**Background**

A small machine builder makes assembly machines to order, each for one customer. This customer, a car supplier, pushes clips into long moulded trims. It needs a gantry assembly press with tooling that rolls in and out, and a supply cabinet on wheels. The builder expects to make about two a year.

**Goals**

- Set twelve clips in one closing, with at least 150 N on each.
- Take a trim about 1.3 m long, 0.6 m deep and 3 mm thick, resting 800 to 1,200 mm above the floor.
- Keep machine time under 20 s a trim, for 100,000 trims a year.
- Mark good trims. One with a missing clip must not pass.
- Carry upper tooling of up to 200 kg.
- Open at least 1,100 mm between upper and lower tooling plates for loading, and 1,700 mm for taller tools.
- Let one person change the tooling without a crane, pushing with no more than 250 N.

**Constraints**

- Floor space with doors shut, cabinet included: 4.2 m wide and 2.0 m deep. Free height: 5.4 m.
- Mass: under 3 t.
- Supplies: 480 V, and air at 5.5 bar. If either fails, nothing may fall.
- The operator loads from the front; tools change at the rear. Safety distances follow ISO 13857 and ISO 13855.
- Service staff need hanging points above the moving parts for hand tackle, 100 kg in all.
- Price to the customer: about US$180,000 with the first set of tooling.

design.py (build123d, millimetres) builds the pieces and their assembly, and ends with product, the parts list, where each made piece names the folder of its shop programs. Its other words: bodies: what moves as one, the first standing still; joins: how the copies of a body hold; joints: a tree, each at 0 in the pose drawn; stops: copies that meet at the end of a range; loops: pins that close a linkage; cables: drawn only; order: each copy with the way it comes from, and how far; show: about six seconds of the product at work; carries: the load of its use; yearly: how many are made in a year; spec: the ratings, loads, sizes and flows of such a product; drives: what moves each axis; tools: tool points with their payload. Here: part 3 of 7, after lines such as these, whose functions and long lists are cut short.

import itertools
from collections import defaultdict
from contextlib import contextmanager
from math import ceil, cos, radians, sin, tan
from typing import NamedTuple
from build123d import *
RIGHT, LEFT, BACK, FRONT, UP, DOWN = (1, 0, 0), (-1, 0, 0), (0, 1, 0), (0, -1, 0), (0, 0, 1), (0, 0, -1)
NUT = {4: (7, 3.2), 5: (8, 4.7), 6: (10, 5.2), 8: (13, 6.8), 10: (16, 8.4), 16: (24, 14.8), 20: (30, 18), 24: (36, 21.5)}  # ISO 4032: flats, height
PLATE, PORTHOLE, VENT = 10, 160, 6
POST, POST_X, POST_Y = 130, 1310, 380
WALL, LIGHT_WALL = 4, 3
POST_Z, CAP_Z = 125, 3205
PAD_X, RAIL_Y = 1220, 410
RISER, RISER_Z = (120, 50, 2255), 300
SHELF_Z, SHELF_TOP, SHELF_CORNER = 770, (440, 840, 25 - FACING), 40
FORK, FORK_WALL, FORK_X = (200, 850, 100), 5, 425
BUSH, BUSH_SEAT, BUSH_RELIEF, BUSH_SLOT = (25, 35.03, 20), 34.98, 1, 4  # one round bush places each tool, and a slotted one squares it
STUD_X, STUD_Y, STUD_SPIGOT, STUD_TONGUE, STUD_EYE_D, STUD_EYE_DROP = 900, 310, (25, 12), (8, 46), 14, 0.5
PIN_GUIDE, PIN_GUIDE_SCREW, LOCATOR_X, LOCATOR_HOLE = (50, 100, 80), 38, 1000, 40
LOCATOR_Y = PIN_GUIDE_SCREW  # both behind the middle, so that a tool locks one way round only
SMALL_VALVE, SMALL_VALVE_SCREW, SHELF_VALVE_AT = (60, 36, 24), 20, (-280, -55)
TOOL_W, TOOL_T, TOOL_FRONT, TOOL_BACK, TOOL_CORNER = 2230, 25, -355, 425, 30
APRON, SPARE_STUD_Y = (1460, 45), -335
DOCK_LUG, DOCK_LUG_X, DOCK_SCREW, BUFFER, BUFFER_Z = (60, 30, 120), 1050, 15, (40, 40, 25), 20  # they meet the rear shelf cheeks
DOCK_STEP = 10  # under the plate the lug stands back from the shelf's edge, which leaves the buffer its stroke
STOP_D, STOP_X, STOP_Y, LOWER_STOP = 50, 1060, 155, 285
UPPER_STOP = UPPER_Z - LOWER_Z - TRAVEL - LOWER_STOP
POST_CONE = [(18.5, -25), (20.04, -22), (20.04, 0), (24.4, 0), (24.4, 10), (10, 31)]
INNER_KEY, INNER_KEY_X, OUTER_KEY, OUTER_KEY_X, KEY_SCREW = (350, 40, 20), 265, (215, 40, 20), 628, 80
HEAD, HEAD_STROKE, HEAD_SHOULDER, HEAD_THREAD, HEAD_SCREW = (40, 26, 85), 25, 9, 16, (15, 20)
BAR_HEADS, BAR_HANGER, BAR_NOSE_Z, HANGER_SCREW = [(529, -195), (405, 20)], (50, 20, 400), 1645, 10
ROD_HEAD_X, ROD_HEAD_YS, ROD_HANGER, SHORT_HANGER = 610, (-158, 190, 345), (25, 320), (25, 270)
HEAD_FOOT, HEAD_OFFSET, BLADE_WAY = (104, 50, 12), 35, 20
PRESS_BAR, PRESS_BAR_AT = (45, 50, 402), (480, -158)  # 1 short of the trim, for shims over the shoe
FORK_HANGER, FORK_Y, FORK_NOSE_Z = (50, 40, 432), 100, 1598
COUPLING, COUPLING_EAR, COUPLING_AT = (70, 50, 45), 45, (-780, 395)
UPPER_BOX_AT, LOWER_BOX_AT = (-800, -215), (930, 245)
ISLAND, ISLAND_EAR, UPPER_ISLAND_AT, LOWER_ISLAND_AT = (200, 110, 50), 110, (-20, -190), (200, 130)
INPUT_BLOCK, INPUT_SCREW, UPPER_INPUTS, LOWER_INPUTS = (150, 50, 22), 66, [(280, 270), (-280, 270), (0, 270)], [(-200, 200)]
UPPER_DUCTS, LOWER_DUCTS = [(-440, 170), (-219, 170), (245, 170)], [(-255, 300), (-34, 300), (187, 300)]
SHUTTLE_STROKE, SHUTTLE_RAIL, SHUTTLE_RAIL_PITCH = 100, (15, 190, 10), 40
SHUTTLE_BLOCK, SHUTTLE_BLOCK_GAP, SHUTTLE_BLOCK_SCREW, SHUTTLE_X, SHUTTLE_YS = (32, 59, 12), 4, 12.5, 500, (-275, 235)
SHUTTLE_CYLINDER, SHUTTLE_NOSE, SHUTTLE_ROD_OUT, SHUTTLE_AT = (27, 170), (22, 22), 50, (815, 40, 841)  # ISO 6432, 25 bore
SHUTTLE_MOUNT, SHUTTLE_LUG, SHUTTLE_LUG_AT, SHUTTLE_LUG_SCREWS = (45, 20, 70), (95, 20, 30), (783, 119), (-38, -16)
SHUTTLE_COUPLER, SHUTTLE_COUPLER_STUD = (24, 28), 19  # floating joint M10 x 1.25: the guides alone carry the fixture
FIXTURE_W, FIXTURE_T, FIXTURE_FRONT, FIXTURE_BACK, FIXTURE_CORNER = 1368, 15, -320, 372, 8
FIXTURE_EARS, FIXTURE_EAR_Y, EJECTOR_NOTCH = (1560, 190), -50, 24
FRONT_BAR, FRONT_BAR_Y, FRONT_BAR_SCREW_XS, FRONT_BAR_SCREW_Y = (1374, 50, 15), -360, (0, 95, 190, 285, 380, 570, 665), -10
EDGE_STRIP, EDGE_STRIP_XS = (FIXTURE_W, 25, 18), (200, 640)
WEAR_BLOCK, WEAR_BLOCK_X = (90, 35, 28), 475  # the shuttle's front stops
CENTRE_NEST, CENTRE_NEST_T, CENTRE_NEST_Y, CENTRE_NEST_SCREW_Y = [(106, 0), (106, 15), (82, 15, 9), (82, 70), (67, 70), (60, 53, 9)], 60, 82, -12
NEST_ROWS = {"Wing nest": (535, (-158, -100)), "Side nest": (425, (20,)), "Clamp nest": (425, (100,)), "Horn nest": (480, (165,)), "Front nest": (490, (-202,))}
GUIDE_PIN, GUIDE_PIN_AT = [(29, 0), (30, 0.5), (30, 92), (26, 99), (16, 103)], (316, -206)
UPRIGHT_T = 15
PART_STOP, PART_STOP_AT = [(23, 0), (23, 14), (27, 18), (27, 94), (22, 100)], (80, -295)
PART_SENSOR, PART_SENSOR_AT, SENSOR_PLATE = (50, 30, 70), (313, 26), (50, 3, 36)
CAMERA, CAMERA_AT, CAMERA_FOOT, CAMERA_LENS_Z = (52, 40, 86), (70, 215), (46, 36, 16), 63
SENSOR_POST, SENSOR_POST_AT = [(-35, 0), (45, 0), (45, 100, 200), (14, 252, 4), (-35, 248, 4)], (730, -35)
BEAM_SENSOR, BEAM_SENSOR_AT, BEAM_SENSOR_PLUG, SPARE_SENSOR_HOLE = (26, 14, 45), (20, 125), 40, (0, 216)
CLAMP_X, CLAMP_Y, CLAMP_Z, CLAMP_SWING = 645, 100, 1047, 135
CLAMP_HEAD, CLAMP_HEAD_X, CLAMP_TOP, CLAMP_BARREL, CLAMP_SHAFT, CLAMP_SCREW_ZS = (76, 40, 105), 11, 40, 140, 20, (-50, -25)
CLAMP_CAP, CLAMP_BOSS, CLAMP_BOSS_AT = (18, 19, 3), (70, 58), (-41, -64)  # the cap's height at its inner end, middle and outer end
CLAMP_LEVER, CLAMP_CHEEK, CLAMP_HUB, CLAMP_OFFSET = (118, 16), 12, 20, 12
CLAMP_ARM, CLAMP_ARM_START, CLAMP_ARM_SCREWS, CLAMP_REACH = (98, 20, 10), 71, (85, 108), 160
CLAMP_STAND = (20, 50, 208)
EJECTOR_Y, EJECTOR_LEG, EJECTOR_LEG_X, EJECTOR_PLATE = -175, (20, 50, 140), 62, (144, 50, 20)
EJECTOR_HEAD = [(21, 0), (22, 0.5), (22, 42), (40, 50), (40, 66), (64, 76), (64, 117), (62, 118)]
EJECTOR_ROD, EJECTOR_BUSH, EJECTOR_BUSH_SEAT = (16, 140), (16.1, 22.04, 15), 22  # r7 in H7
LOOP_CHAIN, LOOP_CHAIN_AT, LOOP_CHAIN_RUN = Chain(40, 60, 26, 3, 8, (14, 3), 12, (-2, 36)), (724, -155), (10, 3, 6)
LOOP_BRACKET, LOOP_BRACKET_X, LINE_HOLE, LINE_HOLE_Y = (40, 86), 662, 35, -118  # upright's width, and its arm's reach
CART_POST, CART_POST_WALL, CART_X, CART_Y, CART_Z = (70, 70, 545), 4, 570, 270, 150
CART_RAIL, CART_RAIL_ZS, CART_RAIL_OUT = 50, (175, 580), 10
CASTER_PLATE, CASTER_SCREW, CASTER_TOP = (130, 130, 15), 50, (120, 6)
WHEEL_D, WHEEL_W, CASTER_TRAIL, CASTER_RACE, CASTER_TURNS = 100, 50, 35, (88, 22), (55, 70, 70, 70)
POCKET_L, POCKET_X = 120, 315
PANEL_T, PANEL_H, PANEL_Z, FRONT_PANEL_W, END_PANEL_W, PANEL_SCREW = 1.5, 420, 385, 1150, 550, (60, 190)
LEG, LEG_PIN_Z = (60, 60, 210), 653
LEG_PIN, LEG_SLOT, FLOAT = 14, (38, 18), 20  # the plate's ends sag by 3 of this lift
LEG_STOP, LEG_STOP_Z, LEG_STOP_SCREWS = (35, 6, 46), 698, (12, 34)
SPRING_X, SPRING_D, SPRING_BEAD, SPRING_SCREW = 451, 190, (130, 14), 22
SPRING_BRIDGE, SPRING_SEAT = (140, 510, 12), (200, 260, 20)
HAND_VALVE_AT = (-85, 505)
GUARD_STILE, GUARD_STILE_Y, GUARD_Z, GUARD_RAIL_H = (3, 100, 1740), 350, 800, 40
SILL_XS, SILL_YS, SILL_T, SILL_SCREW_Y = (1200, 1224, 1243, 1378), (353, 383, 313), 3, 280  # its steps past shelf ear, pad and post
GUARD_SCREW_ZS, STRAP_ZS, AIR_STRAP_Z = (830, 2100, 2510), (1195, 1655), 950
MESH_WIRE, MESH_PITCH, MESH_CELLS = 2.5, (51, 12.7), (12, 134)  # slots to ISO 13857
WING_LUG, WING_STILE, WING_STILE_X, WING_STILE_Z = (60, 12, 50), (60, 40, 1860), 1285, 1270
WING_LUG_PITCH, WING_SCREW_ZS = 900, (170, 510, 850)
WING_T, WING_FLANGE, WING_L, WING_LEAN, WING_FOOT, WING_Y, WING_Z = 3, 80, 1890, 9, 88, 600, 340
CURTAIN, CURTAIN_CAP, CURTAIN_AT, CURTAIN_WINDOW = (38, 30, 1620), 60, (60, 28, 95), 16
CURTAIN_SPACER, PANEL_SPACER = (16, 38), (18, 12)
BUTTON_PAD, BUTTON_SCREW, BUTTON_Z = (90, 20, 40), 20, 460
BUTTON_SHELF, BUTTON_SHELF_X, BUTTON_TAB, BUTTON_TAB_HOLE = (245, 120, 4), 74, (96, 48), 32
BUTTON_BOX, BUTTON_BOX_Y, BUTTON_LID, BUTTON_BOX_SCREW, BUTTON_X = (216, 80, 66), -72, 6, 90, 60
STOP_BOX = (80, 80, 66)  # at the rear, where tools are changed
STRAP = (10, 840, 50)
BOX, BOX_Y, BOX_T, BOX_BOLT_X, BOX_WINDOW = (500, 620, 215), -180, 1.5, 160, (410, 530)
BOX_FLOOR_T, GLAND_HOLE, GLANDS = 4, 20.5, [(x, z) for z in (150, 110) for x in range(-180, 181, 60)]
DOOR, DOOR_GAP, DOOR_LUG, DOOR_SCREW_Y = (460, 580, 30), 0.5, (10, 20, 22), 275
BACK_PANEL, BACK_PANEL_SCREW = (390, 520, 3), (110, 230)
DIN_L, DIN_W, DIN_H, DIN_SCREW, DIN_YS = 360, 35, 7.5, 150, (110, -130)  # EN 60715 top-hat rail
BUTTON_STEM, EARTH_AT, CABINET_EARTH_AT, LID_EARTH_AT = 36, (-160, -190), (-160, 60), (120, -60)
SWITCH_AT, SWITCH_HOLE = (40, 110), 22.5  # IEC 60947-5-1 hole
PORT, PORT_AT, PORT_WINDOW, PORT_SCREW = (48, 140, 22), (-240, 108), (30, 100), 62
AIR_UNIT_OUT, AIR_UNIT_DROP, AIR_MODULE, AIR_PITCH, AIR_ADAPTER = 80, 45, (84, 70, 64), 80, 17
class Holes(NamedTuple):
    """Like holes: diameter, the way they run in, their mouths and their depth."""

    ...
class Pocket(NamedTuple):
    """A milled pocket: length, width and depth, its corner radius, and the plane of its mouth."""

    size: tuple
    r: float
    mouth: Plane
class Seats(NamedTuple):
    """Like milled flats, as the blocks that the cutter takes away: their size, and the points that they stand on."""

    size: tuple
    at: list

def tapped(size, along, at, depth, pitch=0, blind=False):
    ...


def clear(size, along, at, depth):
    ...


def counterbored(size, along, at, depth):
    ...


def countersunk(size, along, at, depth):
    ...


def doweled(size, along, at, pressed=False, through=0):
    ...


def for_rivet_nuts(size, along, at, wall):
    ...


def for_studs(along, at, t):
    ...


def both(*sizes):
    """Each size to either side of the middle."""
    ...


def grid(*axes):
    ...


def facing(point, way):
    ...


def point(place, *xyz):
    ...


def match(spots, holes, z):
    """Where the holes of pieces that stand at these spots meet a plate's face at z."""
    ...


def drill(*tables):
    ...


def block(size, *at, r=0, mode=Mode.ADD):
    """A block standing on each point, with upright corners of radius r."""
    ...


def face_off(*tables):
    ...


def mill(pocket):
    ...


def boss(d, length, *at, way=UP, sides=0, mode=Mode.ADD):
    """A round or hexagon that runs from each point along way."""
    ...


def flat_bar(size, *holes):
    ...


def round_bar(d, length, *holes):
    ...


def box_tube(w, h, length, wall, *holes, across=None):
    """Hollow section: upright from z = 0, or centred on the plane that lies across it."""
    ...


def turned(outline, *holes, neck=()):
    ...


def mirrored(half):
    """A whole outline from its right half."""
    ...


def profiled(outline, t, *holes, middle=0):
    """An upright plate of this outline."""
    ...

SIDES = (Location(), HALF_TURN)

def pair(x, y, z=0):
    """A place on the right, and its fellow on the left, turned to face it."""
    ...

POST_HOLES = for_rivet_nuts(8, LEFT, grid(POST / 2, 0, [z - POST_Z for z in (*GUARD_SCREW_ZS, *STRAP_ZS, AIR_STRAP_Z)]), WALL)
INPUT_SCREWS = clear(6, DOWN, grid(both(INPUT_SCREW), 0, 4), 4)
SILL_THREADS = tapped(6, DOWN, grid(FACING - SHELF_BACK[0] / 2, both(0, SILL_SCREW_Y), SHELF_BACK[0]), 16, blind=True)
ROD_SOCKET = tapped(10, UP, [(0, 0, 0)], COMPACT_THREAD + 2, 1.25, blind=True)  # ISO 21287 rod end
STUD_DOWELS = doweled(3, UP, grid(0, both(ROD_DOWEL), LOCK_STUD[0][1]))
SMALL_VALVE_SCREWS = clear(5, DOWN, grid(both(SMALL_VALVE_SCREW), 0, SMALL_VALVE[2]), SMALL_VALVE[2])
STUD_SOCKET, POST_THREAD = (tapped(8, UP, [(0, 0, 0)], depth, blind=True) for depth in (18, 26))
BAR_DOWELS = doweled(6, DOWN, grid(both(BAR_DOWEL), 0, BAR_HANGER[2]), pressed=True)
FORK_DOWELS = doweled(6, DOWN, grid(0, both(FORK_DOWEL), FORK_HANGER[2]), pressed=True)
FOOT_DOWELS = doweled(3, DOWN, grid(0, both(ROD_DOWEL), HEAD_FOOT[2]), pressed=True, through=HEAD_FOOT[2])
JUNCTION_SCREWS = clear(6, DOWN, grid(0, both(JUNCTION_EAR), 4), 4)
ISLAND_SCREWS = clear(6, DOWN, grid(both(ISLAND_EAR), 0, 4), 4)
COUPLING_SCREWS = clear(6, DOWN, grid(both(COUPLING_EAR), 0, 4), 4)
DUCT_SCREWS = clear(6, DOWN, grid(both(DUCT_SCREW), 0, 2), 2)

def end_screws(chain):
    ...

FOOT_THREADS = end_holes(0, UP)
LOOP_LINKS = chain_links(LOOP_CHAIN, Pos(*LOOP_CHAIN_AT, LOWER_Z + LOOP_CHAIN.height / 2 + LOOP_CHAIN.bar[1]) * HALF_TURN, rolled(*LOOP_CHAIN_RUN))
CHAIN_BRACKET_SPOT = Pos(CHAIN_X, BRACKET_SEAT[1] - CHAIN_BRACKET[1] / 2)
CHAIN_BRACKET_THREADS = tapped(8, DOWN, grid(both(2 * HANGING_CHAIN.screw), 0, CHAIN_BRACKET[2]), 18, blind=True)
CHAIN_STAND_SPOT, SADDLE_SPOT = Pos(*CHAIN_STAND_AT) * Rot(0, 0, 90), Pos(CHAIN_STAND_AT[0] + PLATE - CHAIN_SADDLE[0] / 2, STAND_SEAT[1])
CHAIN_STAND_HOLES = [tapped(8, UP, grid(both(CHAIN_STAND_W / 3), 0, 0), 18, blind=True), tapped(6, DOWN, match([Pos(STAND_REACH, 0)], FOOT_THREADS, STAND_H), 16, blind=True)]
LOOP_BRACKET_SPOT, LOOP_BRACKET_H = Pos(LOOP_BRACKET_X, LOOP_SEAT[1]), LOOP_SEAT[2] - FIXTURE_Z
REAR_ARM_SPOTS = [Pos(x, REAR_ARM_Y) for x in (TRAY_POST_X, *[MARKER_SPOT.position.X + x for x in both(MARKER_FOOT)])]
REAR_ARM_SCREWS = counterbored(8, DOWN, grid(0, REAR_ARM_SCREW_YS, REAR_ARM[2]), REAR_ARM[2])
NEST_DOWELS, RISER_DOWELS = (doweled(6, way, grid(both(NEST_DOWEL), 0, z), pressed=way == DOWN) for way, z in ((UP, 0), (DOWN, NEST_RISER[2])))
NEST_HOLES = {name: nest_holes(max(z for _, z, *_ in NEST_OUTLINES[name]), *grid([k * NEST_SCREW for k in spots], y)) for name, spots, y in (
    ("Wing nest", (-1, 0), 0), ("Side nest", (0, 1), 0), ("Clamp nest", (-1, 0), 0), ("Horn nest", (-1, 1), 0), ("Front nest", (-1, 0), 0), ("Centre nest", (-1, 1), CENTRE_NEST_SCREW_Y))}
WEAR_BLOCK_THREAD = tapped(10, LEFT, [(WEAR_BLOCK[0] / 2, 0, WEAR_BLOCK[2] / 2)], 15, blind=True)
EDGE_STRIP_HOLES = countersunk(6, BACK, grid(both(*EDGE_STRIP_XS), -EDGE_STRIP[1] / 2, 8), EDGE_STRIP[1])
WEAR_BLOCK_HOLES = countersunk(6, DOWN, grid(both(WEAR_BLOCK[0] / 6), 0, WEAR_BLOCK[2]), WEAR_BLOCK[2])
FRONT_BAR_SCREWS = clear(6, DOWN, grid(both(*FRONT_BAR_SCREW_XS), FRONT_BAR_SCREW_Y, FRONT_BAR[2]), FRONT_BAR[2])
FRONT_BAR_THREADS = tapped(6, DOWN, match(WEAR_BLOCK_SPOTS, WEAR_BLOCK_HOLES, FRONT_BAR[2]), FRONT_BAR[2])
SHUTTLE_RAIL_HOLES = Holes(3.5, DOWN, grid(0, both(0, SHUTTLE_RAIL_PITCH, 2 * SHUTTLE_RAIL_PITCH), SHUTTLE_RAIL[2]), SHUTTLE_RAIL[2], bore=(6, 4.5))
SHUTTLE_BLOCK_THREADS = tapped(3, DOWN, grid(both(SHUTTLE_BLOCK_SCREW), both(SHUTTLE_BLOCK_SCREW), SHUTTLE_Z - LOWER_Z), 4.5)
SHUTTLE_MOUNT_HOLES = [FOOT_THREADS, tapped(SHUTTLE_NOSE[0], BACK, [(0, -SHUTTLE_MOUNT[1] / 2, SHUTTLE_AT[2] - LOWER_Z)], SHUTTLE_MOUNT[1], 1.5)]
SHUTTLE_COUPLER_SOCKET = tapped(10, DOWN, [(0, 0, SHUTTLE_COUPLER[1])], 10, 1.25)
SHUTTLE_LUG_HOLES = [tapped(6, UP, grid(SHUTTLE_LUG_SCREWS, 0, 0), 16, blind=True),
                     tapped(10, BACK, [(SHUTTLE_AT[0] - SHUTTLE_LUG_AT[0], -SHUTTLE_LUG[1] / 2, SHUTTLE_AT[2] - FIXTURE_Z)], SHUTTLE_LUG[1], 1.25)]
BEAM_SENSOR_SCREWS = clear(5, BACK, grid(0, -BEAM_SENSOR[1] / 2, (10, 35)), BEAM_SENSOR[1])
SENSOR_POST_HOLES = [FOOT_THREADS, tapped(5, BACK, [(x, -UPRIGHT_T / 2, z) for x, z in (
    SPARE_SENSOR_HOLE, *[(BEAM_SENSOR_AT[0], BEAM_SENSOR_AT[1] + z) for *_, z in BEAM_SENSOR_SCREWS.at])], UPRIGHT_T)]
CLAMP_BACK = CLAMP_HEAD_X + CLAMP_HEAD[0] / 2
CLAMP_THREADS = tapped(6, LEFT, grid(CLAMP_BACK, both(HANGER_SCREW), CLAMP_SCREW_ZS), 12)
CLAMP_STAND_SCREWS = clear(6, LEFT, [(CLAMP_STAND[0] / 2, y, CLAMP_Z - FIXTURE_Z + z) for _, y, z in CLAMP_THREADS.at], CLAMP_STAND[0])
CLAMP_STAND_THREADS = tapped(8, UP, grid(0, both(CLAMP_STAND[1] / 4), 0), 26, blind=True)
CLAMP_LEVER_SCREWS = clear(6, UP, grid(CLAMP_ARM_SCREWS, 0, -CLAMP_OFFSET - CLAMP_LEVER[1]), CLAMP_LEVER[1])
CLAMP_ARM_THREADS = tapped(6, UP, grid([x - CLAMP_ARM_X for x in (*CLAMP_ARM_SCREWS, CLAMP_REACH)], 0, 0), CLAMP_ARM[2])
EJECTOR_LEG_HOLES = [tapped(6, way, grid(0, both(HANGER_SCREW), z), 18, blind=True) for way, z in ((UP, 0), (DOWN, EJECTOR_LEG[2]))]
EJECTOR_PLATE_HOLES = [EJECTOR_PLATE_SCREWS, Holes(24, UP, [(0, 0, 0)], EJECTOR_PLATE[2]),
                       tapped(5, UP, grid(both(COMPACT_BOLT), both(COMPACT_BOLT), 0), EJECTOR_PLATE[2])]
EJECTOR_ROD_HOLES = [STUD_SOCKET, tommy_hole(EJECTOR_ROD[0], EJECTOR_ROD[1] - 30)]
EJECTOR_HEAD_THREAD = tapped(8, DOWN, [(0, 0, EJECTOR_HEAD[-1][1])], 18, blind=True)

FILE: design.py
def make_edge_strip():
    return flat_bar(EDGE_STRIP, EDGE_STRIP_HOLES)


def make_wear_block():
    return flat_bar(WEAR_BLOCK, WEAR_BLOCK_HOLES, WEAR_BLOCK_THREAD)


def make_front_bar():
    return flat_bar(FRONT_BAR, FRONT_BAR_SCREWS, FRONT_BAR_THREADS)


def shuttle_rail_section(play=0):
    half, high = SHUTTLE_RAIL[0] / 2 + play, SHUTTLE_RAIL[2] + play
    with BuildSketch(Plane.XZ) as section:
        Polygon(*mirrored([(half, 0), (half, 5), (half - 1.5, 6), (half - 1.5, 7), (half, 8), (half, high)]), align=None)
    return section.sketch


def make_shuttle_rail():
    with BuildPart() as rail:
        extrude(shuttle_rail_section(), SHUTTLE_RAIL[1] / 2, both=True)
        drill(SHUTTLE_RAIL_HOLES)
    return rail.part


def make_shuttle_carriage():
    with BuildPart() as carriage:
        block(SHUTTLE_BLOCK, (0, 0, SHUTTLE_BLOCK_GAP), r=1)
        extrude(shuttle_rail_section(0.03), SHUTTLE_BLOCK[1], both=True, mode=Mode.SUBTRACT)
        drill(SHUTTLE_BLOCK_THREADS)
    return carriage.part


def make_shuttle_cylinder():
    (d, length), (thread, nose) = SHUTTLE_CYLINDER, SHUTTLE_NOSE
    with BuildPart() as cylinder:
        add(turned([(d + 3, -length), (d + 3, 24 - length), (d, 24 - length), (d, -24), (d + 3, -24), (d + 3, 0), (thread, 0), (thread, nose)]))
        boss(11, d, *grid(0, 0, (-12, 12 - length)), way=RIGHT)  # push-in fittings
        boss(25, SHUTTLE_STROKE + 21, (0, 0, 24 - length), mode=Mode.SUBTRACT)
        drill(Holes(10.1, DOWN, [(0, 0, nose)], nose + 26))
    return cylinder.part


def make_shuttle_rod():
    piston = 25 - SHUTTLE_CYLINDER[1]
    return turned([(24.9, piston), (24.9, piston + 20), (10, piston + 20), (10, SHUTTLE_ROD_OUT)])


def make_shuttle_joint():
    d, length = SHUTTLE_COUPLER
    with BuildPart() as joint:
        boss(SHUTTLE_COUPLER_SOCKET.d, SHUTTLE_COUPLER_STUD, way=DOWN)
        boss(d, length / 2, (0, 0, length / 4))
        boss(NUT[10][0], length, sides=6)
        drill(SHUTTLE_COUPLER_SOCKET)
    return joint.part


def make_shuttle_mount():
    return flat_bar(SHUTTLE_MOUNT, *SHUTTLE_MOUNT_HOLES)


def make_shuttle_lug():
    return flat_bar(SHUTTLE_LUG, *SHUTTLE_LUG_HOLES)


def make_part_stop():
    return profiled(mirrored(PART_STOP), UPRIGHT_T, FOOT_THREADS)


def make_sensor_post():
    return profiled(SENSOR_POST, UPRIGHT_T, *SENSOR_POST_HOLES)


def make_beam_sensor():
    """A part that lies proud breaks its beam."""
    with BuildPart() as sensor:
        block(BEAM_SENSOR)
        fillet(sensor.edges().filter_by(Axis.Y), 4)
        boss(12, 8, (-BEAM_SENSOR[0] / 2, 0, 30), way=LEFT)  # lens barrel
        add(turned([(7, -BEAM_SENSOR_PLUG), (11, -32), (11, -14), (8, -14), (8, 0)]))  # M8 plug
        drill(BEAM_SENSOR_SCREWS)
    return sensor.part


def make_part_sensor():
    with BuildPart() as sensor:
        block(PART_SENSOR, r=4)
        chamfer(sensor.edges().group_by(Axis.Z)[-1], 3)
        with Locations(*grid(both(12), 0, PART_SENSOR[2])):
            add(turned([(13, 0), (13, 4), (8, 4), (8, 7), (12, 7), (12, 12), (8, 15)]))  # plungers
        drill(FOOT_THREADS)
    return sensor.part


def make_part_sensor_plate():
    with BuildPart() as plate:
        block(SENSOR_PLATE)
        fillet(plate.edges().filter_by(Axis.Y), 3)
        for x in both(13):  # screw heads
            add(facing((x, -SENSOR_PLATE[1] / 2, 24), FRONT) * turned([(13, 0), (13, 1.5), (8, 4)]))
    return plate.part


def make_camera():
    with BuildPart() as camera:
        block(CAMERA)
        fillet(camera.edges().filter_by(Axis.Y).group_by(Axis.Z)[-1], 14)
        chamfer(camera.faces().filter_by(Axis.Y).edges(), 2)
        boss(14, 18, (-CAMERA[0] / 2, 0, CAMERA[2] / 2), way=LEFT)  # M12 plug
    return camera.part


def make_camera_foot():
    with BuildPart() as foot:
        block(CAMERA_FOOT, r=4)
        drill(FOOT_THREADS)
    return foot.part


def make_camera_lens():
    return turned([(34, 0), (42, 3), (42, 22), (34, 22), (30, 17)])

def make_clamp_body():
    foot = CLAMP_TOP - CLAMP_HEAD[2]
    with BuildPart() as clamp:
        block(CLAMP_HEAD, (CLAMP_HEAD_X, 0, foot), r=4)
        with BuildSketch(Plane((CLAMP_HEAD_X, 0, foot))):
            SlotOverall(CLAMP_HEAD[0] - 6, CLAMP_HEAD[1] - 4)
        extrude(amount=-CLAMP_BARREL)
        d, length = CLAMP_BOSS
        add(facing((CLAMP_BOSS_AT[0], 0, CLAMP_BOSS_AT[1]), RIGHT) * turned([(d, 0), (d, length - 6), (d - 12, length)]))
        drill(CLAMP_THREADS, Holes(CLAMP_SHAFT + 0.1, BACK, [(0, 0, 0)], CLAMP_HEAD[1]))
    return clamp.part


def make_clamp_boss_cap():
    d = CLAMP_BOSS[0]
    return turned([(d, 0), (d, 4), (d - 6, 7), (d - 16, 7), (d - 18, 5)])


def make_clamp_cover():
    half, (inner, middle, outer) = CLAMP_HEAD[0] / 2, CLAMP_CAP
    with BuildPart() as cover:
        with BuildSketch(Plane.XZ):
            with BuildLine():
                Polyline((-half, inner), (-half, 0), (half, 0), (half, outer))
                ThreePointArc((half, outer), (0, middle), (-half, inner))
            make_face()
        extrude(amount=CLAMP_HEAD[1] / 2, both=True)
        boss(10, CLAMP_HEAD[1] + 4, (-half / 2, -CLAMP_HEAD[1] / 2 - 2, middle / 2), way=BACK)  # screw heads
    return cover.part


def make_clamp_lever():
    """A fork on both ends of the square shaft, with its bar set off from the shaft."""
    (length, t), hub, inside = CLAMP_LEVER, CLAMP_HUB, CLAMP_HEAD[1] + 5
    back, width = -CLAMP_OFFSET - t, CLAMP_HEAD[1] + 2 * CLAMP_CHEEK
    with BuildPart() as lever:
        add(profiled([(-hub, back, 14), (length, back), (length, -CLAMP_OFFSET), (hub, -CLAMP_OFFSET, 8), (hub, hub, 5), (-hub, hub, 5)], width))
        block((2 * CLAMP_ARM_START, inside, 4 * hub), (0, 0, -2 * hub), mode=Mode.SUBTRACT)
        boss(CLAMP_SHAFT + 10, inside, (0, -inside / 2, 0), way=BACK)  # thrust collars
        block((2 * hub, CLAMP_HEAD[1] + 0.2, 2 * hub), (0, 0, -hub), mode=Mode.SUBTRACT)
        boss(CLAMP_SHAFT, inside, (0, -inside / 2, 0), way=BACK)
        block((16, width + 4, 16), (0, 0, -8))
        drill(CLAMP_LEVER_SCREWS)
    return lever.part


def make_clamp_arm():
    return flat_bar(CLAMP_ARM, CLAMP_ARM_THREADS)


def make_clamp_stand():
    return flat_bar(CLAMP_STAND, CLAMP_STAND_SCREWS, CLAMP_STAND_THREADS)


def make_ejector_leg():
    return flat_bar(EJECTOR_LEG, *EJECTOR_LEG_HOLES)


def make_ejector_plate():
    return flat_bar(EJECTOR_PLATE, *EJECTOR_PLATE_HOLES)


def make_ejector_head():
    return turned(EJECTOR_HEAD, ROD_SOCKET, EJECTOR_HEAD_THREAD)


def make_ejector_rod():
    return round_bar(*EJECTOR_ROD, *EJECTOR_ROD_HOLES)


# ---------------------------------------------------------------- cart
CASTER_H = CART_Z - CASTER_PLATE[2]
WHEEL_AT = (0, -CASTER_TRAIL, WHEEL_D / 2 - CASTER_H)
CASTER_SCREWS = clear(8, UP, grid(both(CASTER_SCREW), both(CASTER_SCREW), -CASTER_TOP[1]), CASTER_TOP[1])
CASTER_PLATE_HOLES = [tapped(8, UP, grid(both(CASTER_SCREW), both(CASTER_SCREW), 0), CASTER_PLATE[2])]
LEG_PIN_HOLE = Holes(LEG_PIN + 0.25, BACK, [(0, -CART_POST[1] / 2, LEG_PIN_Z - CART_Z)], CART_POST[1])
LEG_PIN_BORE = Holes(10.2, UP, [(0, 0, 0)], CART_POST[1])
PANEL_SCREW_ZS = [z - PANEL_Z for z in (CART_RAIL_ZS[0] + 12, CART_RAIL_ZS[1] - 12)]
FRONT_PANEL_HOLES = clear(6, BACK, grid(both(0, FRONT_PANEL_W / 2 - PANEL_SCREW[0]), -PANEL_T, PANEL_SCREW_ZS), PANEL_T)
END_PANEL_SCREWS = clear(6, BACK, grid(both(END_PANEL_W / 2 - PANEL_SCREW[0]), -PANEL_T, PANEL_SCREW_ZS), PANEL_T)
END_PANEL_HOLES = [END_PANEL_SCREWS, clear(5, BACK, grid([HAND_VALVE_AT[0] + x for x in both(SMALL_VALVE_SCREW)], -PANEL_T, HAND_VALVE_AT[1] - PANEL_Z), PANEL_T)]
LONG_RAIL_HOLES, SHORT_RAIL_HOLES = (for_rivet_nuts(6, BACK, [(x, -CART_RAIL / 2, PANEL_Z + z - CART_RAIL_ZS[0]) for x, _, z in holes.at if z < 0], LIGHT_WALL)
                                     for holes in (FRONT_PANEL_HOLES, END_PANEL_SCREWS))
LEG_Z = SHELF_Z - LEG[2]
LEG_STOP_HOLES = clear(6, BACK, grid(0, -LEG_STOP[1] / 2, LEG_STOP_SCREWS), LEG_STOP[1])
LEG_POCKET = Pocket((*LEG_SLOT, LEG[1]), LEG_SLOT[1] / 2, Plane((0, -LEG[1] / 2, LEG_PIN_Z - LEG_Z + (LEG_SLOT[0] - LEG_PIN) / 2 - FLOAT), UP, FRONT))
LEG_HOLES = [tapped(12, DOWN, [(0, 0, LEG[2])], 28, blind=True),
             tapped(6, BACK, grid(0, -LEG[1] / 2, [LEG_STOP_Z - LEG_Z + z for z in LEG_STOP_SCREWS]), 14, blind=True)]
SPRING_Z = CART_RAIL_ZS[1] + CART_RAIL / 2 - 2 * LIGHT_WALL + SPRING_SEAT[2]
SPRING_H = SHELF_Z - SPRING_Z
SPRING_THREADS = [tapped(8, way, grid(0, both(SPRING_SCREW), z), 16) for way, z in ((UP, 0), (DOWN, SPRING_H))]
SPRING_BRIDGE_HOLES = clear(8, UP, SPRING_THREADS[0].at, SPRING_BRIDGE[2])
SPRING_SEAT_HOLES = clear(8, UP, SPRING_THREADS[0].at, SPRING_SEAT[2])


def make_cart_post():
    return box_tube(*CART_POST, CART_POST_WALL, LEG_PIN_HOLE)


def make_cart_long_rail():
    return box_tube(CART_RAIL, CART_RAIL, 2 * CART_X - CART_POST[0], LIGHT_WALL, LONG_RAIL_HOLES, across=Plane.YZ)


def make_cart_short_rail():
    return box_tube(CART_RAIL, CART_RAIL, 2 * CART_Y - CART_POST[1], LIGHT_WALL, SHORT_RAIL_HOLES, across=Plane.YZ)


def make_fork_pocket():
    return box_tube(FORK[0], FORK[2], POCKET_L, FORK_WALL, across=Plane.XZ)


def make_caster_plate():
    with BuildPart() as plate:
        with BuildSketch():
            RectangleRounded(*CASTER_PLATE[:2], PLATE)
        extrude(amount=CASTER_PLATE[2])
        drill(*CASTER_PLATE_HOLES)
    return plate.part


def cart_panel(width, *holes):
    with BuildPart() as panel:
        with BuildSketch(Plane.XZ):
            RectangleRounded(width, PANEL_H, 2 * PANEL_T)
        extrude(amount=PANEL_T)
        drill(*holes)
    return panel.part


def make_cart_front_panel():
    return cart_panel(FRONT_PANEL_W, FRONT_PANEL_HOLES)


def make_cart_end_panel():
    return cart_panel(END_PANEL_W, *END_PANEL_HOLES)


def make_cart_leg():
    with BuildPart() as leg:
        with BuildSketch():
            RectangleRounded(*LEG[:2], CART_POST_WALL)
        extrude(amount=LEG[2])
        mill(LEG_POCKET)
        drill(*LEG_HOLES)
    return leg.part


def make_leg_pin():
    """It ends the leg's lift, and takes its bolt's pull off the tube."""
    return round_bar(LEG_PIN, CART_POST[1], LEG_PIN_BORE)


def make_leg_stop():
    return flat_bar(LEG_STOP, LEG_STOP_HOLES)


def make_spring_bridge():
    return flat_bar(SPRING_BRIDGE, SPRING_BRIDGE_HOLES)


def make_spring_seat():
    return flat_bar(SPRING_SEAT, SPRING_SEAT_HOLES)


def make_air_spring():
    with BuildPart() as spring:
        boss(SPRING_D, SPRING_H - 2 * SPRING_BEAD[1], (0, 0, SPRING_BEAD[1]))
        fillet(spring.edges().filter_by(GeomType.CIRCLE), 28)
        boss(SPRING_BEAD[0], SPRING_H)
        boss(SPRING_D - 24, SPRING_H - 56, (0, 0, 28), mode=Mode.SUBTRACT)
        drill(*SPRING_THREADS)
    return spring.part


def make_hand_valve():
    with BuildPart() as valve:
        block(SMALL_VALVE, r=2)
        boss(22, 20, (0, 0, SMALL_VALVE[2]))
        drill(SMALL_VALVE_SCREWS)
    return valve.part


def make_caster_top():
    with BuildPart() as top:
        block((CASTER_TOP[0], *CASTER_TOP), (0, 0, -CASTER_TOP[1]), r=8)
        boss(CASTER_RACE[0], CASTER_RACE[1] / 2, way=DOWN)
        drill(CASTER_SCREWS, Holes(20.1, DOWN, [(0, 0, 0)], CASTER_RACE[1], bore=(32, 5)))
    return top.part


def make_caster_fork(heavy=True):
    axle = WHEEL_AT[1:]
    race, high = CASTER_RACE
    with BuildPart() as fork:
        add(turned([(race, -high), (race, -high / 2), (20, -high / 2), (20, -4.9), (30, -4.9), (30, -1)]))  # swivel race and king pin
        with BuildSketch(Plane.YZ):
            Polygon((42, -22), (-44, -22), (axle[0] - 16, axle[1]), (axle[0], axle[1] - 16), (30, axle[1] + 8), align=None)
            with Locations(axle):
                Circle(17)
        extrude(amount=WHEEL_W / 2 + 7, both=True)
        block((WHEEL_W + 0.4, 2 * WHEEL_D, WHEEL_D), (0, 0, -28 - WHEEL_D), mode=Mode.SUBTRACT)
        boss(12, WHEEL_W + 26, (-WHEEL_W / 2 - 13, *axle), way=RIGHT)
        if heavy:
            block((WHEEL_W + 16, 30, 85), (0, 35, -high - 85), r=6)  # wheel brake and swivel lock
            block((26, 40, 5), *grid(both(16), 58, -high - 45), r=4)  # their pedals
    return fork.part


def make_caster_wheel():
    with BuildPart() as wheel:
        with BuildSketch(Plane.YZ):
            Circle(WHEEL_D / 2)
        extrude(amount=WHEEL_W / 2, both=True)
        fillet(wheel.edges().filter_by(GeomType.CIRCLE), 7)
        drill(Holes(12.1, RIGHT, [(0, 0, 0)], WHEEL_W))
    return wheel.part


# ---------------------------------------------------------------- tool plates: what stands where, seen from above
STOP_SPOTS = [Pos(p) for p in grid(both(STOP_X), both(STOP_Y), 0)]
STUD_SPOTS = [Pos(p) for p in grid(both(STUD_X), both(STUD_Y), 0)]
INNER_KEY_SPOTS, OUTER_KEY_SPOTS = (pair(x, TOOL_FRONT + INNER_KEY[1] / 2) for x in (INNER_KEY_X, OUTER_KEY_X))
BAR_SPOTS = [Pos(side * x, y + (HEAD[1] + BAR_HANGER[1]) / 2) for x, y in BAR_HEADS for side in (1, -1)]
ROD_SPOTS = [spot for y in ROD_HEAD_YS for spot in pair(ROD_HEAD_X, y)]
PRESS_SPOTS, FORK_SPOT = pair(*PRESS_BAR_AT), Pos(0, FORK_Y)
UPPER_FITTINGS = [([Pos(*UPPER_BOX_AT)], JUNCTION_SCREWS), ([Pos(*UPPER_ISLAND_AT)], ISLAND_SCREWS), ([Pos(*COUPLING_AT)], COUPLING_SCREWS),
                  ([Pos(*p) for p in UPPER_INPUTS], INPUT_SCREWS), ([Pos(*p) for p in UPPER_DUCTS], DUCT_SCREWS)]
LOWER_FITTINGS = [([Pos(*LOWER_BOX_AT)], JUNCTION_SCREWS), ([Pos(*LOWER_ISLAND_AT)], ISLAND_SCREWS), (LOOP_LINKS[:1], end_screws(LOOP_CHAIN)), ([Pos(0, FRONT_BAR_Y)], FRONT_BAR_SCREWS)]
FIXTURE_FITTINGS = [([Pos(*p) for p in LOWER_INPUTS], INPUT_SCREWS), ([Pos(*p) for p in LOWER_DUCTS], DUCT_SCREWS)]
NESTS = {**{name: [spot for y in ys for spot in pair(x, y)] for name, (x, ys) in NEST_ROWS.items()}, "Centre nest": [Pos(0, CENTRE_NEST_Y)]}
RAISED_NESTS = ("Wing nest", "Side nest", "Clamp nest", "Horn nest")
SHUTTLE_SPOTS, SHUTTLE_MOUNT_SPOT = [Pos(p) for p in grid(both(SHUTTLE_X), SHUTTLE_YS, 0)], Pos(SHUTTLE_AT[0], SHUTTLE_AT[1] + SHUTTLE_MOUNT[1] / 2)
SHUTTLE_RAIL_SPOTS = [spot * Pos(0, SHUTTLE_STROKE / 2) for spot in SHUTTLE_SPOTS]
ANVIL_SPOTS = [spot * Pos(-HEAD_OFFSET, 0) for spot in ROD_SPOTS[2:]]
STAND_SPOTS = pair(CLAMP_X + CLAMP_BACK + CLAMP_STAND[0] / 2, CLAMP_Y)
LEG_SPOTS = [side * Pos(x, -CART_Y) for side in SIDES for x in both(CART_X)]
SPRING_SPOTS, EJECTOR_LEG_SPOTS = pair(SPRING_X, 0), pair(EJECTOR_LEG_X, EJECTOR_Y)

KEY_HOLES = clear(8, DOWN, grid(both(KEY_SCREW), 0, INNER_KEY[2]), INNER_KEY[2])
UPPER_STOP_HOLES = [tapped(12, DOWN, [(0, 0, UPPER_STOP)], 28, blind=True), Holes(25, UP, [(0, 0, 0)], 35, blind=True, sink=27)]
LOWER_STOP_HOLES = [tapped(12, UP, [(0, 0, 0)], 28, blind=True), Holes(20, DOWN, [(0, 0, LOWER_STOP)], 28, blind=True, ream=True, sink=21)]

UPPER_STUD_SEATS = Holes(STUD_SPIGOT[0], DOWN, match(STUD_SPOTS, STUD_SOCKET, TOOL_T), STUD_SPIGOT[1], blind=True, ream=True)
UPPER_STUD_SCREWS = clear(10, UP, match(STUD_SPOTS, STUD_SOCKET, 0), TOOL_T)
UPPER_BAR_SCREWS = counterbored(6, DOWN, match([*BAR_SPOTS, *PRESS_SPOTS, FORK_SPOT], FOOT_THREADS, TOOL_T), TOOL_T)
UPPER_CHAIN_SCREWS = counterbored(8, DOWN, match([CHAIN_BRACKET_SPOT], CHAIN_BRACKET_THREADS, TOOL_T), TOOL_T)
UPPER_ROD_SCREWS = counterbored(10, DOWN, match(ROD_SPOTS, STUD_SOCKET, TOOL_T), TOOL_T)
UPPER_STOP_SCREWS = counterbored(12, DOWN, match(STOP_SPOTS, STUD_SOCKET, TOOL_T), TOOL_T)
UPPER_STUD_DOWELS = doweled(3, DOWN, match(STUD_SPOTS, STUD_DOWELS, TOOL_T - STUD_SPIGOT[1]), pressed=True)
UPPER_ROD_DOWELS = doweled(3, UP, match(ROD_SPOTS, FOOT_DOWELS, 0))
SPARE_STUD_THREAD = tapped(10, UP, [(0, SPARE_STUD_Y, 0)], TOOL_T)
UPPER_PLATE_HOLES = [UPPER_STUD_SEATS, UPPER_STUD_SCREWS, UPPER_BAR_SCREWS, UPPER_CHAIN_SCREWS, UPPER_ROD_SCREWS, UPPER_STOP_SCREWS, UPPER_STUD_DOWELS, SPARE_STUD_THREAD,
                     UPPER_ROD_DOWELS, doweled(6, UP, match(BAR_SPOTS, BAR_DOWELS, 0) + match([FORK_SPOT], FORK_DOWELS, 0)),
                     tapped(8, DOWN, match(INNER_KEY_SPOTS + OUTER_KEY_SPOTS, KEY_HOLES, TOOL_T), 17, blind=True),
                     tapped(6, UP, [p for spots, holes in UPPER_FITTINGS for p in match(spots, holes, 0)], 16, blind=True)]

LOWER_STOP_SCREWS = counterbored(12, UP, match(STOP_SPOTS, STUD_SOCKET, 0), TOOL_T)
LOWER_STAND_SCREWS = counterbored(8, UP, match([CHAIN_STAND_SPOT], CHAIN_STAND_HOLES[0], 0), TOOL_T)
LOWER_MOUNT_SCREWS = counterbored(6, UP, match([SHUTTLE_MOUNT_SPOT], FOOT_THREADS, 0), TOOL_T)
LOWER_LEG_SCREWS = countersunk(12, DOWN, match(LEG_SPOTS, STUD_SOCKET, TOOL_T), TOOL_T)
LOWER_SPRING_SCREWS = countersunk(8, DOWN, match(SPRING_SPOTS, SPRING_THREADS[1], TOOL_T), TOOL_T)
LOWER_EJECTOR_SCREWS = countersunk(6, DOWN, match(EJECTOR_LEG_SPOTS, EJECTOR_LEG_HOLES[1], TOOL_T), TOOL_T)
DOCK_SPOTS = [Pos(x, TOOL_BACK + DOCK_LUG[1] / 2, TOOL_T - DOCK_LUG[2]) for x in (DOCK_LUG_X, -DOCK_LUG_X)]
DOCK_SCREWS = clear(10, FRONT, grid(both(DOCK_SCREW), DOCK_LUG[1] / 2, DOCK_LUG[2] - TOOL_T / 2), DOCK_LUG[1])
DOCK_RELIEF = Seats((DOCK_LUG[0], DOCK_STEP, DOCK_LUG[2] - TOOL_T), [(0, (DOCK_STEP - DOCK_LUG[1]) / 2, 0)])
BUFFER_THREAD = tapped(10, BACK, [(0, DOCK_STEP - DOCK_LUG[1] / 2, BUFFER_Z)], DOCK_LUG[1] - DOCK_STEP)
LOWER_PLATE_HOLES = [LOWER_STOP_SCREWS, LOWER_STAND_SCREWS, LOWER_MOUNT_SCREWS, LOWER_LEG_SCREWS, LOWER_SPRING_SCREWS, LOWER_EJECTOR_SCREWS,
                     tapped(10, FRONT, [(x, TOOL_BACK, z) for x, _, z in match(DOCK_SPOTS, DOCK_SCREWS, TOOL_T / 2)], 24, blind=True),
                     Holes(BUSH[0] + BUSH_RELIEF, UP, grid(both(LOCATOR_X), LOCATOR_Y, 0), TOOL_T),
                     Holes(BUSH_SEAT, UP, grid(both(LOCATOR_X), LOCATOR_Y, 0), BUSH[2], blind=True, ream=True),
                     Holes(EJECTOR_ROD[0] + 2, UP, [(0, EJECTOR_Y, 0)], TOOL_T), Holes(EJECTOR_BUSH_SEAT, UP, [(0, EJECTOR_Y, 0)], EJECTOR_BUSH[2], blind=True, ream=True),
                     Holes(LINE_HOLE, UP, [(LOOP_CHAIN_AT[0], LINE_HOLE_Y, 0)], TOOL_T),
                     tapped(3, DOWN, match(SHUTTLE_RAIL_SPOTS, SHUTTLE_RAIL_HOLES, TOOL_T), 9, blind=True), tapped(8, DOWN, match(REAR_ARM_SPOTS, REAR_ARM_SCREWS, TOOL_T), TOOL_T),
                     tapped(6, DOWN, [p for spots, holes in LOWER_FITTINGS for p in match(spots, holes, TOOL_T)], TOOL_T)]

FIXTURE_SCREWS = counterbored(3, DOWN, match(SHUTTLE_SPOTS, SHUTTLE_BLOCK_THREADS, FIXTURE_T), FIXTURE_T)
FIXTURE_POST_SCREWS = clear(8, UP, match(ANVIL_SPOTS + pair(*GUIDE_PIN_AT), POST_THREAD, 0) + match(STAND_SPOTS, CLAMP_STAND_THREADS, 0), FIXTURE_T)
FIXTURE_SENSOR_SCREWS = clear(6, UP, match([*pair(*PART_SENSOR_AT), *pair(*SENSOR_POST_AT), Pos(*CAMERA_AT), Pos(*PART_STOP_AT), LOOP_BRACKET_SPOT], FOOT_THREADS, 0)
                              + match([Pos(*SHUTTLE_LUG_AT)], SHUTTLE_LUG_HOLES[0], 0), FIXTURE_T)
FIXTURE_DOWELS = doweled(6, DOWN, match(sum(NESTS.values(), []), NEST_DOWELS, FIXTURE_T), pressed=True, through=FIXTURE_T)
FIXTURE_PLATE_HOLES = [FIXTURE_SCREWS, FIXTURE_POST_SCREWS, FIXTURE_SENSOR_SCREWS, FIXTURE_DOWELS,
                       tapped(6, BACK, [(x, FIXTURE_FRONT, z) for x, _, z in EDGE_STRIP_HOLES.at], 14, blind=True),
                       tapped(8, DOWN, [p for name, spots in NESTS.items() for p in match(spots, NEST_HOLES[name][0], FIXTURE_T)], FIXTURE_T),
                       tapped(6, DOWN, [p for spots, holes in FIXTURE_FITTINGS for p in match(spots, holes, FIXTURE_T)], FIXTURE_T)]


def make_upper_tool_plate():
    with BuildPart() as plate:
        with BuildSketch(), Locations((0, TOOL_FRONT)):
            RectangleRounded(TOOL_W, TOOL_BACK - TOOL_FRONT, TOOL_CORNER, align=(Align.CENTER, Align.MIN))
        extrude(amount=TOOL_T)
        drill(*UPPER_PLATE_HOLES)
    return plate.part


def make_lower_tool_plate():
    with BuildPart() as plate:
        with BuildSketch() as outline:
            with Locations((0, TOOL_FRONT)):
                RectangleRounded(TOOL_W, TOOL_BACK - TOOL_FRONT, TOOL_CORNER, align=(Align.CENTER, Align.MIN))
                Rectangle(*APRON, align=(Align.CENTER, Align.MAX))
            fillet(outline.vertices().filter_by(lambda v: abs(v.X) < APRON[0] / 2 + 1), TOOL_CORNER / 2)
        extrude(amount=TOOL_T)
        drill(*LOWER_PLATE_HOLES)
    return plate.part


def make_fixture_plate():
    with BuildPart() as plate:
        with BuildSketch() as outline:
            with Locations((0, FIXTURE_FRONT)):
                Rectangle(FIXTURE_W, FIXTURE_BACK - FIXTURE_FRONT, align=(Align.CENTER, Align.MIN))
            with Locations((0, FIXTURE_EAR_Y)):
                Rectangle(*FIXTURE_EARS, align=(Align.CENTER, Align.MIN))
            fillet(outline.vertices(), FIXTURE_CORNER)
            with Locations((0, FIXTURE_FRONT)):
                SlotCenterToCenter(2 * (EJECTOR_Y - FIXTURE_FRONT), EJECTOR_NOTCH, 90, mode=Mode.SUBTRACT)
        extrude(amount=FIXTURE_T)
        drill(*FIXTURE_PLATE_HOLES)
    return plate.part


def make_dock_lug():
    with BuildPart() as lug:
        block(DOCK_LUG)
        face_off(DOCK_RELIEF)
        drill(DOCK_SCREWS, BUFFER_THREAD)
    return lug.part


def make_dock_buffer():
    d, high, thread = BUFFER
    return turned([(10, -thread), (10, 0), (d, 0), (d, high - 2), (d - 4, high)])


def make_inner_key():
    return flat_bar(INNER_KEY, KEY_HOLES)


def make_outer_key():
    return flat_bar(OUTER_KEY, KEY_HOLES)


def make_upper_stop_post():
    return round_bar(STOP_D, UPPER_STOP, *UPPER_STOP_HOLES)


def make_lower_stop_post():
    return round_bar(STOP_D, LOWER_STOP, *LOWER_STOP_HOLES)


def make_post_cone():
    return turned(POST_CONE)


# ---------------------------------------------------------------- guards
GUARD_STILE_HOLES = clear(8, LEFT, [(GUARD_STILE[0] / 2, POST_Y - GUARD_STILE_Y, POST_Z + z - GUARD_Z) for *_, z in POST_HOLES.at], GUARD_STILE[0])
SILL_SCREWS = clear(6, DOWN, match(SIDES[:1], SILL_THREADS, SILL_T), SILL_T)
WING_STILE_Y = POST_Y + POST / 2 + RISER[1] + WING_LUG[1] + WING_STILE[1] / 2
WING_STILE_BOLTS = clear(8, FRONT, grid(0, LIGHT_WALL - WING_STILE[1] / 2, both(0, WING_LUG_PITCH)), LIGHT_WALL)
WING_STILE_ACCESS = Holes(14, FRONT, grid(0, WING_STILE[1] / 2, both(0, WING_LUG_PITCH)), LIGHT_WALL)
WING_STILE_SEATS = for_rivet_nuts(6, LEFT, grid(WING_STILE[0] / 2, 0, both(*WING_SCREW_ZS)), LIGHT_WALL)
WING_X = WING_STILE_X + WING_STILE[0] / 2 + WING_T


def on_wing(back, up):
    """A place behind and above the wing's front foot, measured across and along its leaning fold."""
    return point(Rot(-WING_LEAN, 0, 0), 0, back, up)[1:]


WING_TOP = WING_L * cos(radians(WING_LEAN))
WING_OUTLINE = [(5 * WING_T, 0), on_wing(WING_FOOT, 0), on_wing(WING_FOOT, WING_TOP), (5 * WING_T, WING_L)]
WING_SCREWS = clear(6, LEFT, [(0, *on_wing(WING_Y - WING_STILE_Y, WING_STILE_Z - WING_Z + z)) for z in both(*WING_SCREW_ZS)], WING_T)
CURTAIN_SCREWS = clear(6, LEFT, grid(0, CURTAIN_AT[1], (CURTAIN_AT[2] - CURTAIN_CAP / 2, CURTAIN_AT[2] + CURTAIN[2] + CURTAIN_CAP / 2)), WING_T)
WING_BUTTON_HOLES = clear(6, FRONT, grid([x - WING_FLANGE / 2 for x in both(BUTTON_SCREW)], WING_T, BUTTON_Z), WING_T)
CURTAIN_THREAD = tapped(6, LEFT, [(CURTAIN[0] / 2, 0, CURTAIN_CAP / 2)], 12)
CURTAIN_SPACER_HOLE = clear(6, UP, [(0, 0, 0)], CURTAIN_SPACER[1])
BUTTON_PAD_HOLES = countersunk(6, BACK, grid(both(BUTTON_SCREW), -BUTTON_PAD[1] / 2, BUTTON_PAD[2] / 2), BUTTON_PAD[1])
BUTTON_FOLD = 90 - WING_LEAN
BUTTON_TAB_PLACE = Pos(0, 0, -2 * BUTTON_SHELF[2]) * Rot(-BUTTON_FOLD, 0, 0) * Pos(0, 0, BUTTON_SHELF[2])

BUTTON_TAB_HOLES = clear(6, (0, sin(radians(BUTTON_FOLD)), cos(radians(BUTTON_FOLD))), [point(BUTTON_TAB_PLACE, x, BUTTON_TAB_HOLE, 0) for x in both(BUTTON_SCREW)], BUTTON_SHELF[2] + 1)
BUTTON_BOX_THREADS, STOP_BOX_THREADS = (tapped(6, UP, grid(both(x), 0, 0), 10) for x in (BUTTON_BOX_SCREW, BUTTON_SCREW))
BUTTON_SHELF_HOLES = clear(6, UP, match([Pos(BUTTON_SHELF_X, BUTTON_BOX_Y)], BUTTON_BOX_THREADS, -BUTTON_SHELF[2]), BUTTON_SHELF[2])


def make_guard_stile():
    return flat_bar(GUARD_STILE, GUARD_STILE_HOLES)


def make_guard_rail():
    return flat_bar((GUARD_STILE[0], 2 * GUARD_STILE_Y - GUARD_STILE[1], GUARD_RAIL_H))


def make_guard_sill():
    """It shuts the way up between the guard and the shelf."""
    half = [(x - PAD_X, y) for xs, y in zip(itertools.pairwise(SILL_XS), SILL_YS) for x in xs]
    with BuildPart() as sill:
        with BuildSketch():
            Polygon(*[(x, -y) for x, y in half], *reversed(half), align=None)
        extrude(amount=SILL_T)
        drill(SILL_SCREWS)
    return sill.part


def make_guard_mesh():
    rim = Rectangle(*[pitch * cells + MESH_WIRE for pitch, cells in zip(MESH_PITCH, MESH_CELLS)]).wire()
    cell = Rectangle(*[pitch - MESH_WIRE for pitch in MESH_PITCH]).wire()
    net = Face(rim, [at * cell for at in GridLocations(*MESH_PITCH, *MESH_CELLS)])
    with BuildPart() as mesh:
        extrude(Plane.YZ * net, MESH_WIRE, dir=LEFT, clean=False)
    return mesh.part


def make_wing_stile():
    return box_tube(*WING_STILE, LIGHT_WALL, WING_STILE_ACCESS, WING_STILE_BOLTS, WING_STILE_SEATS, across=Plane.XY)


def make_right_wing():
    with BuildPart() as wing:
        with BuildSketch() as fold:
            Polygon((0, 0), (0, 5 * WING_T), (-WING_T, 5 * WING_T), (-WING_T, WING_T), (-WING_FLANGE, WING_T), (-WING_FLANGE, 0), align=None)
            fillet(fold.vertices().sort_by_distance((-WING_T, WING_T, 0))[0], WING_T)
            fillet(fold.vertices().sort_by_distance((0, 0, 0))[0], 2 * WING_T)
        extrude(amount=WING_L)
        with BuildSketch(Plane.YZ):
            Polygon(*WING_OUTLINE, align=None)
        extrude(amount=-WING_T)
        drill(WING_SCREWS, CURTAIN_SCREWS, WING_BUTTON_HOLES)
    return wing.part


def make_left_wing():
    with BuildPart() as wing:
        mirror(make_right_wing(), about=Plane.YZ)
    return wing.part


def make_curtain_housing():
    with BuildPart() as housing:
        block(CURTAIN, r=3)
        block((4, CURTAIN_WINDOW, CURTAIN[2]), (-CURTAIN[0] / 2, 0, 0), mode=Mode.SUBTRACT)
    return housing.part


def make_curtain_window():
    return flat_bar((2, CURTAIN_WINDOW, CURTAIN[2]))


def make_curtain_cap():
    with BuildPart() as cap:
        block((*CURTAIN[:2], CURTAIN_CAP), r=3)
        drill(CURTAIN_THREAD)
    return cap.part


def make_curtain_spacer():
    return round_bar(*CURTAIN_SPACER, CURTAIN_SPACER_HOLE)


def make_button_pad():
    return flat_bar(BUTTON_PAD, BUTTON_PAD_HOLES)


def make_button_shelf():
    width, depth, t = BUTTON_SHELF
    with BuildPart() as shelf:
        with BuildSketch():
            with Locations((BUTTON_SHELF_X, -2 * t)):
                RectangleRounded(width, depth - 2 * t, t, align=(Align.CENTER, Align.MAX))
            Rectangle(BUTTON_TAB[0], depth / 2, align=(Align.CENTER, Align.MAX))
        extrude(amount=-t)
        with BuildSketch(Plane.XZ):
            Rectangle(BUTTON_TAB[0], t, align=(Align.CENTER, Align.MAX))
        revolve(axis=Axis((0, 0, -2 * t), LEFT), revolution_arc=BUTTON_FOLD)
        with BuildSketch(Plane(BUTTON_TAB_PLACE)):
            Rectangle(*BUTTON_TAB, align=(Align.CENTER, Align.MIN))
        extrude(amount=t)
        drill(BUTTON_TAB_HOLES, BUTTON_SHELF_HOLES)
    return shelf.part


def station(size, holes):
    with BuildPart() as box:
        block(size, r=6)
        block((size[0] - 8, size[1] - 8, size[2]), (0, 0, 12), r=2, mode=Mode.SUBTRACT)
        boss(20, 16, (0, size[1] / 2, 24), way=BACK, sides=6)  # gland
        drill(holes, Holes(13, FRONT, [(0, size[1] / 2 + 16, 24)], 20))
    return box.part


def station_lid(size, button_xs):
    with BuildPart() as lid:
        block((*size[:2], BUTTON_LID), r=6)
        boss(7, 1.5, *grid(*[both(side / 2 - 7) for side in size[:2]], BUTTON_LID))  # heads of its captive screws
        drill(Holes(SWITCH_HOLE, UP, grid(button_xs, 0, 0), BUTTON_LID))
    return lid.part


def make_button_box():
    return station(BUTTON_BOX, BUTTON_BOX_THREADS)


def make_button_lid():
    return station_lid(BUTTON_BOX, both(BUTTON_X))


def make_stop_box():
    return station(STOP_BOX, STOP_BOX_THREADS)


def make_stop_lid():
    return station_lid(STOP_BOX, 0)


def make_stop_button():
    return turned([(22, -BUTTON_STEM), (22, 0), (36, 0), (36, 14), (24, 16), (24, 26), (58, 28), (60, 36), (46, 45), (20, 49)])


def make_start_button():
    with BuildPart() as button:
        boss(22, BUTTON_STEM, way=DOWN)
        block((72, 46, 48), r=8)
        boss(30, 46, (0, -23, 48), way=BACK, mode=Mode.SUBTRACT)  # finger trough
        with BuildSketch(Plane.XZ), Locations((0, 55)):  # hoop guard
            RectangleRounded(76, 80, 22)
            RectangleRounded(70, 74, 19, mode=Mode.SUBTRACT)
        extrude(amount=14, both=True)
    return button.part


def make_reset_button():
    return turned([(22, -BUTTON_STEM), (22, 0), (36, 0), (36, 10), (27, 12), (27, 16)])


def make_main_switch():
    with BuildPart() as switch:
        boss(22, BUTTON_STEM, way=DOWN)
        block((64, 64, 6), r=6)
        boss(48, 16)
        block((14, 56, 32), r=4)
    return switch.part


def make_earth_lug():
    with BuildPart() as lug:
        boss(10, 1)
        block((6, 22, 1), (0, 11, 0))
        boss(6, 10, (0, 12, 3.5), way=BACK)
        drill(EARTH_SCREW)
    return lug.part


def make_ring_nut(d):
    with BuildPart() as nut:
        boss(d + 6, 5, sides=6)
        Hole(d / 2)
    return nut.part


# ---------------------------------------------------------------- enclosures
STRAP_SCREWS = countersunk(8, LEFT, grid(STRAP[0] / 2, both(POST_Y), STRAP[2] / 2), STRAP[0])
STRAP_THREADS = tapped(8, LEFT, grid(STRAP[0] / 2, [BOX_Y + y for y in both(BOX_BOLT_X)], STRAP[2] / 2), STRAP[0])
BOX_BOLTS = grid(both(BOX_BOLT_X), both((STRAP_ZS[1] - STRAP_ZS[0]) / 2))
BOX_BACK_HOLES = clear(8, DOWN, [(*p, BOX_T) for p in BOX_BOLTS], BOX_T)
BOX_SIDE_HOLES = [Holes(SWITCH_HOLE, RIGHT, [(-BOX[0] / 2, *SWITCH_AT)], BOX_T), clear(4, RIGHT, grid(-BOX[0] / 2, PORT_AT[0], [PORT_AT[1] + z for z in both(PORT_SCREW)]), BOX_T)]
GLAND_HOLES = Holes(GLAND_HOLE, BACK, [(x, -BOX[1] / 2 - BOX_FLOOR_T, z) for x, z in GLANDS], BOX_FLOOR_T)
SHELL_EARTH, COVER_EARTH = for_studs(LEFT, [(BOX[0] / 2, EARTH_AT[1], BOX[2] / 2)], BOX_T), for_studs(UP, [(EARTH_AT[0], -EARTH_AT[1], 0)], BOX_T)
DOOR_SCREW_Z = DOOR[2] + DOOR_GAP - DOOR_LUG[2] / 2
DOOR_HOLES = [clear(5, (-side, 0, 0), grid(side * DOOR[0] / 2, both(DOOR_SCREW_Y), DOOR_SCREW_Z), BOX_T) for side in (-1, 1)]
DOOR_LUG_HOLE = tapped(5, LEFT, [(DOOR_LUG[0] / 2, 0, DOOR_LUG[2] / 2)], DOOR_LUG[0])
BACK_PANEL_SCREWS = clear(8, DOWN, grid(*map(both, BACK_PANEL_SCREW), BACK_PANEL[2]), BACK_PANEL[2])
PANEL_STUDS, PANEL_EARTH = (for_studs(UP, at, BACK_PANEL[2]) for at in (grid(both(DIN_SCREW), DIN_YS, 0), [(*EARTH_AT, 0)]))
EARTH_SCREW = clear(5, DOWN, [(0, 0, 1)], 1)
PANEL_THREADS = tapped(8, DOWN, match(SIDES[:1], BACK_PANEL_SCREWS, BOX_T + PANEL_SPACER[1]), PANEL_SPACER[1])
DOOR_FACE = DOOR_GAP + DOOR[2]
DOOR_EARTH = for_studs(DOWN, [(*EARTH_AT, DOOR_FACE)], BOX_T)
DIN_SCREWS = clear(5, DOWN, grid(both(DIN_SCREW), 0, 1), 1)
PORT_SCREWS = clear(4, DOWN, grid(0, both(PORT_SCREW), 4), 4)
# The air unit's sizes run from the middle of its passage. From the rear: filter, filter-regulator, lock-out valve, dump valve.
AIR_UNIT_SCREWS = clear(8, LEFT, grid(8 - AIR_UNIT_OUT, both(BOX_BOLT_X), AIR_UNIT_DROP), 8)
DUMP_Y, LOCK_OUT_Y, REGULATOR_Y, FILTER_Y = both(AIR_PITCH / 2, 1.5 * AIR_PITCH)
AIR_TOP, AIR_END, BONNET_H = AIR_MODULE[2] / 2, 2 * AIR_PITCH + AIR_ADAPTER, 26
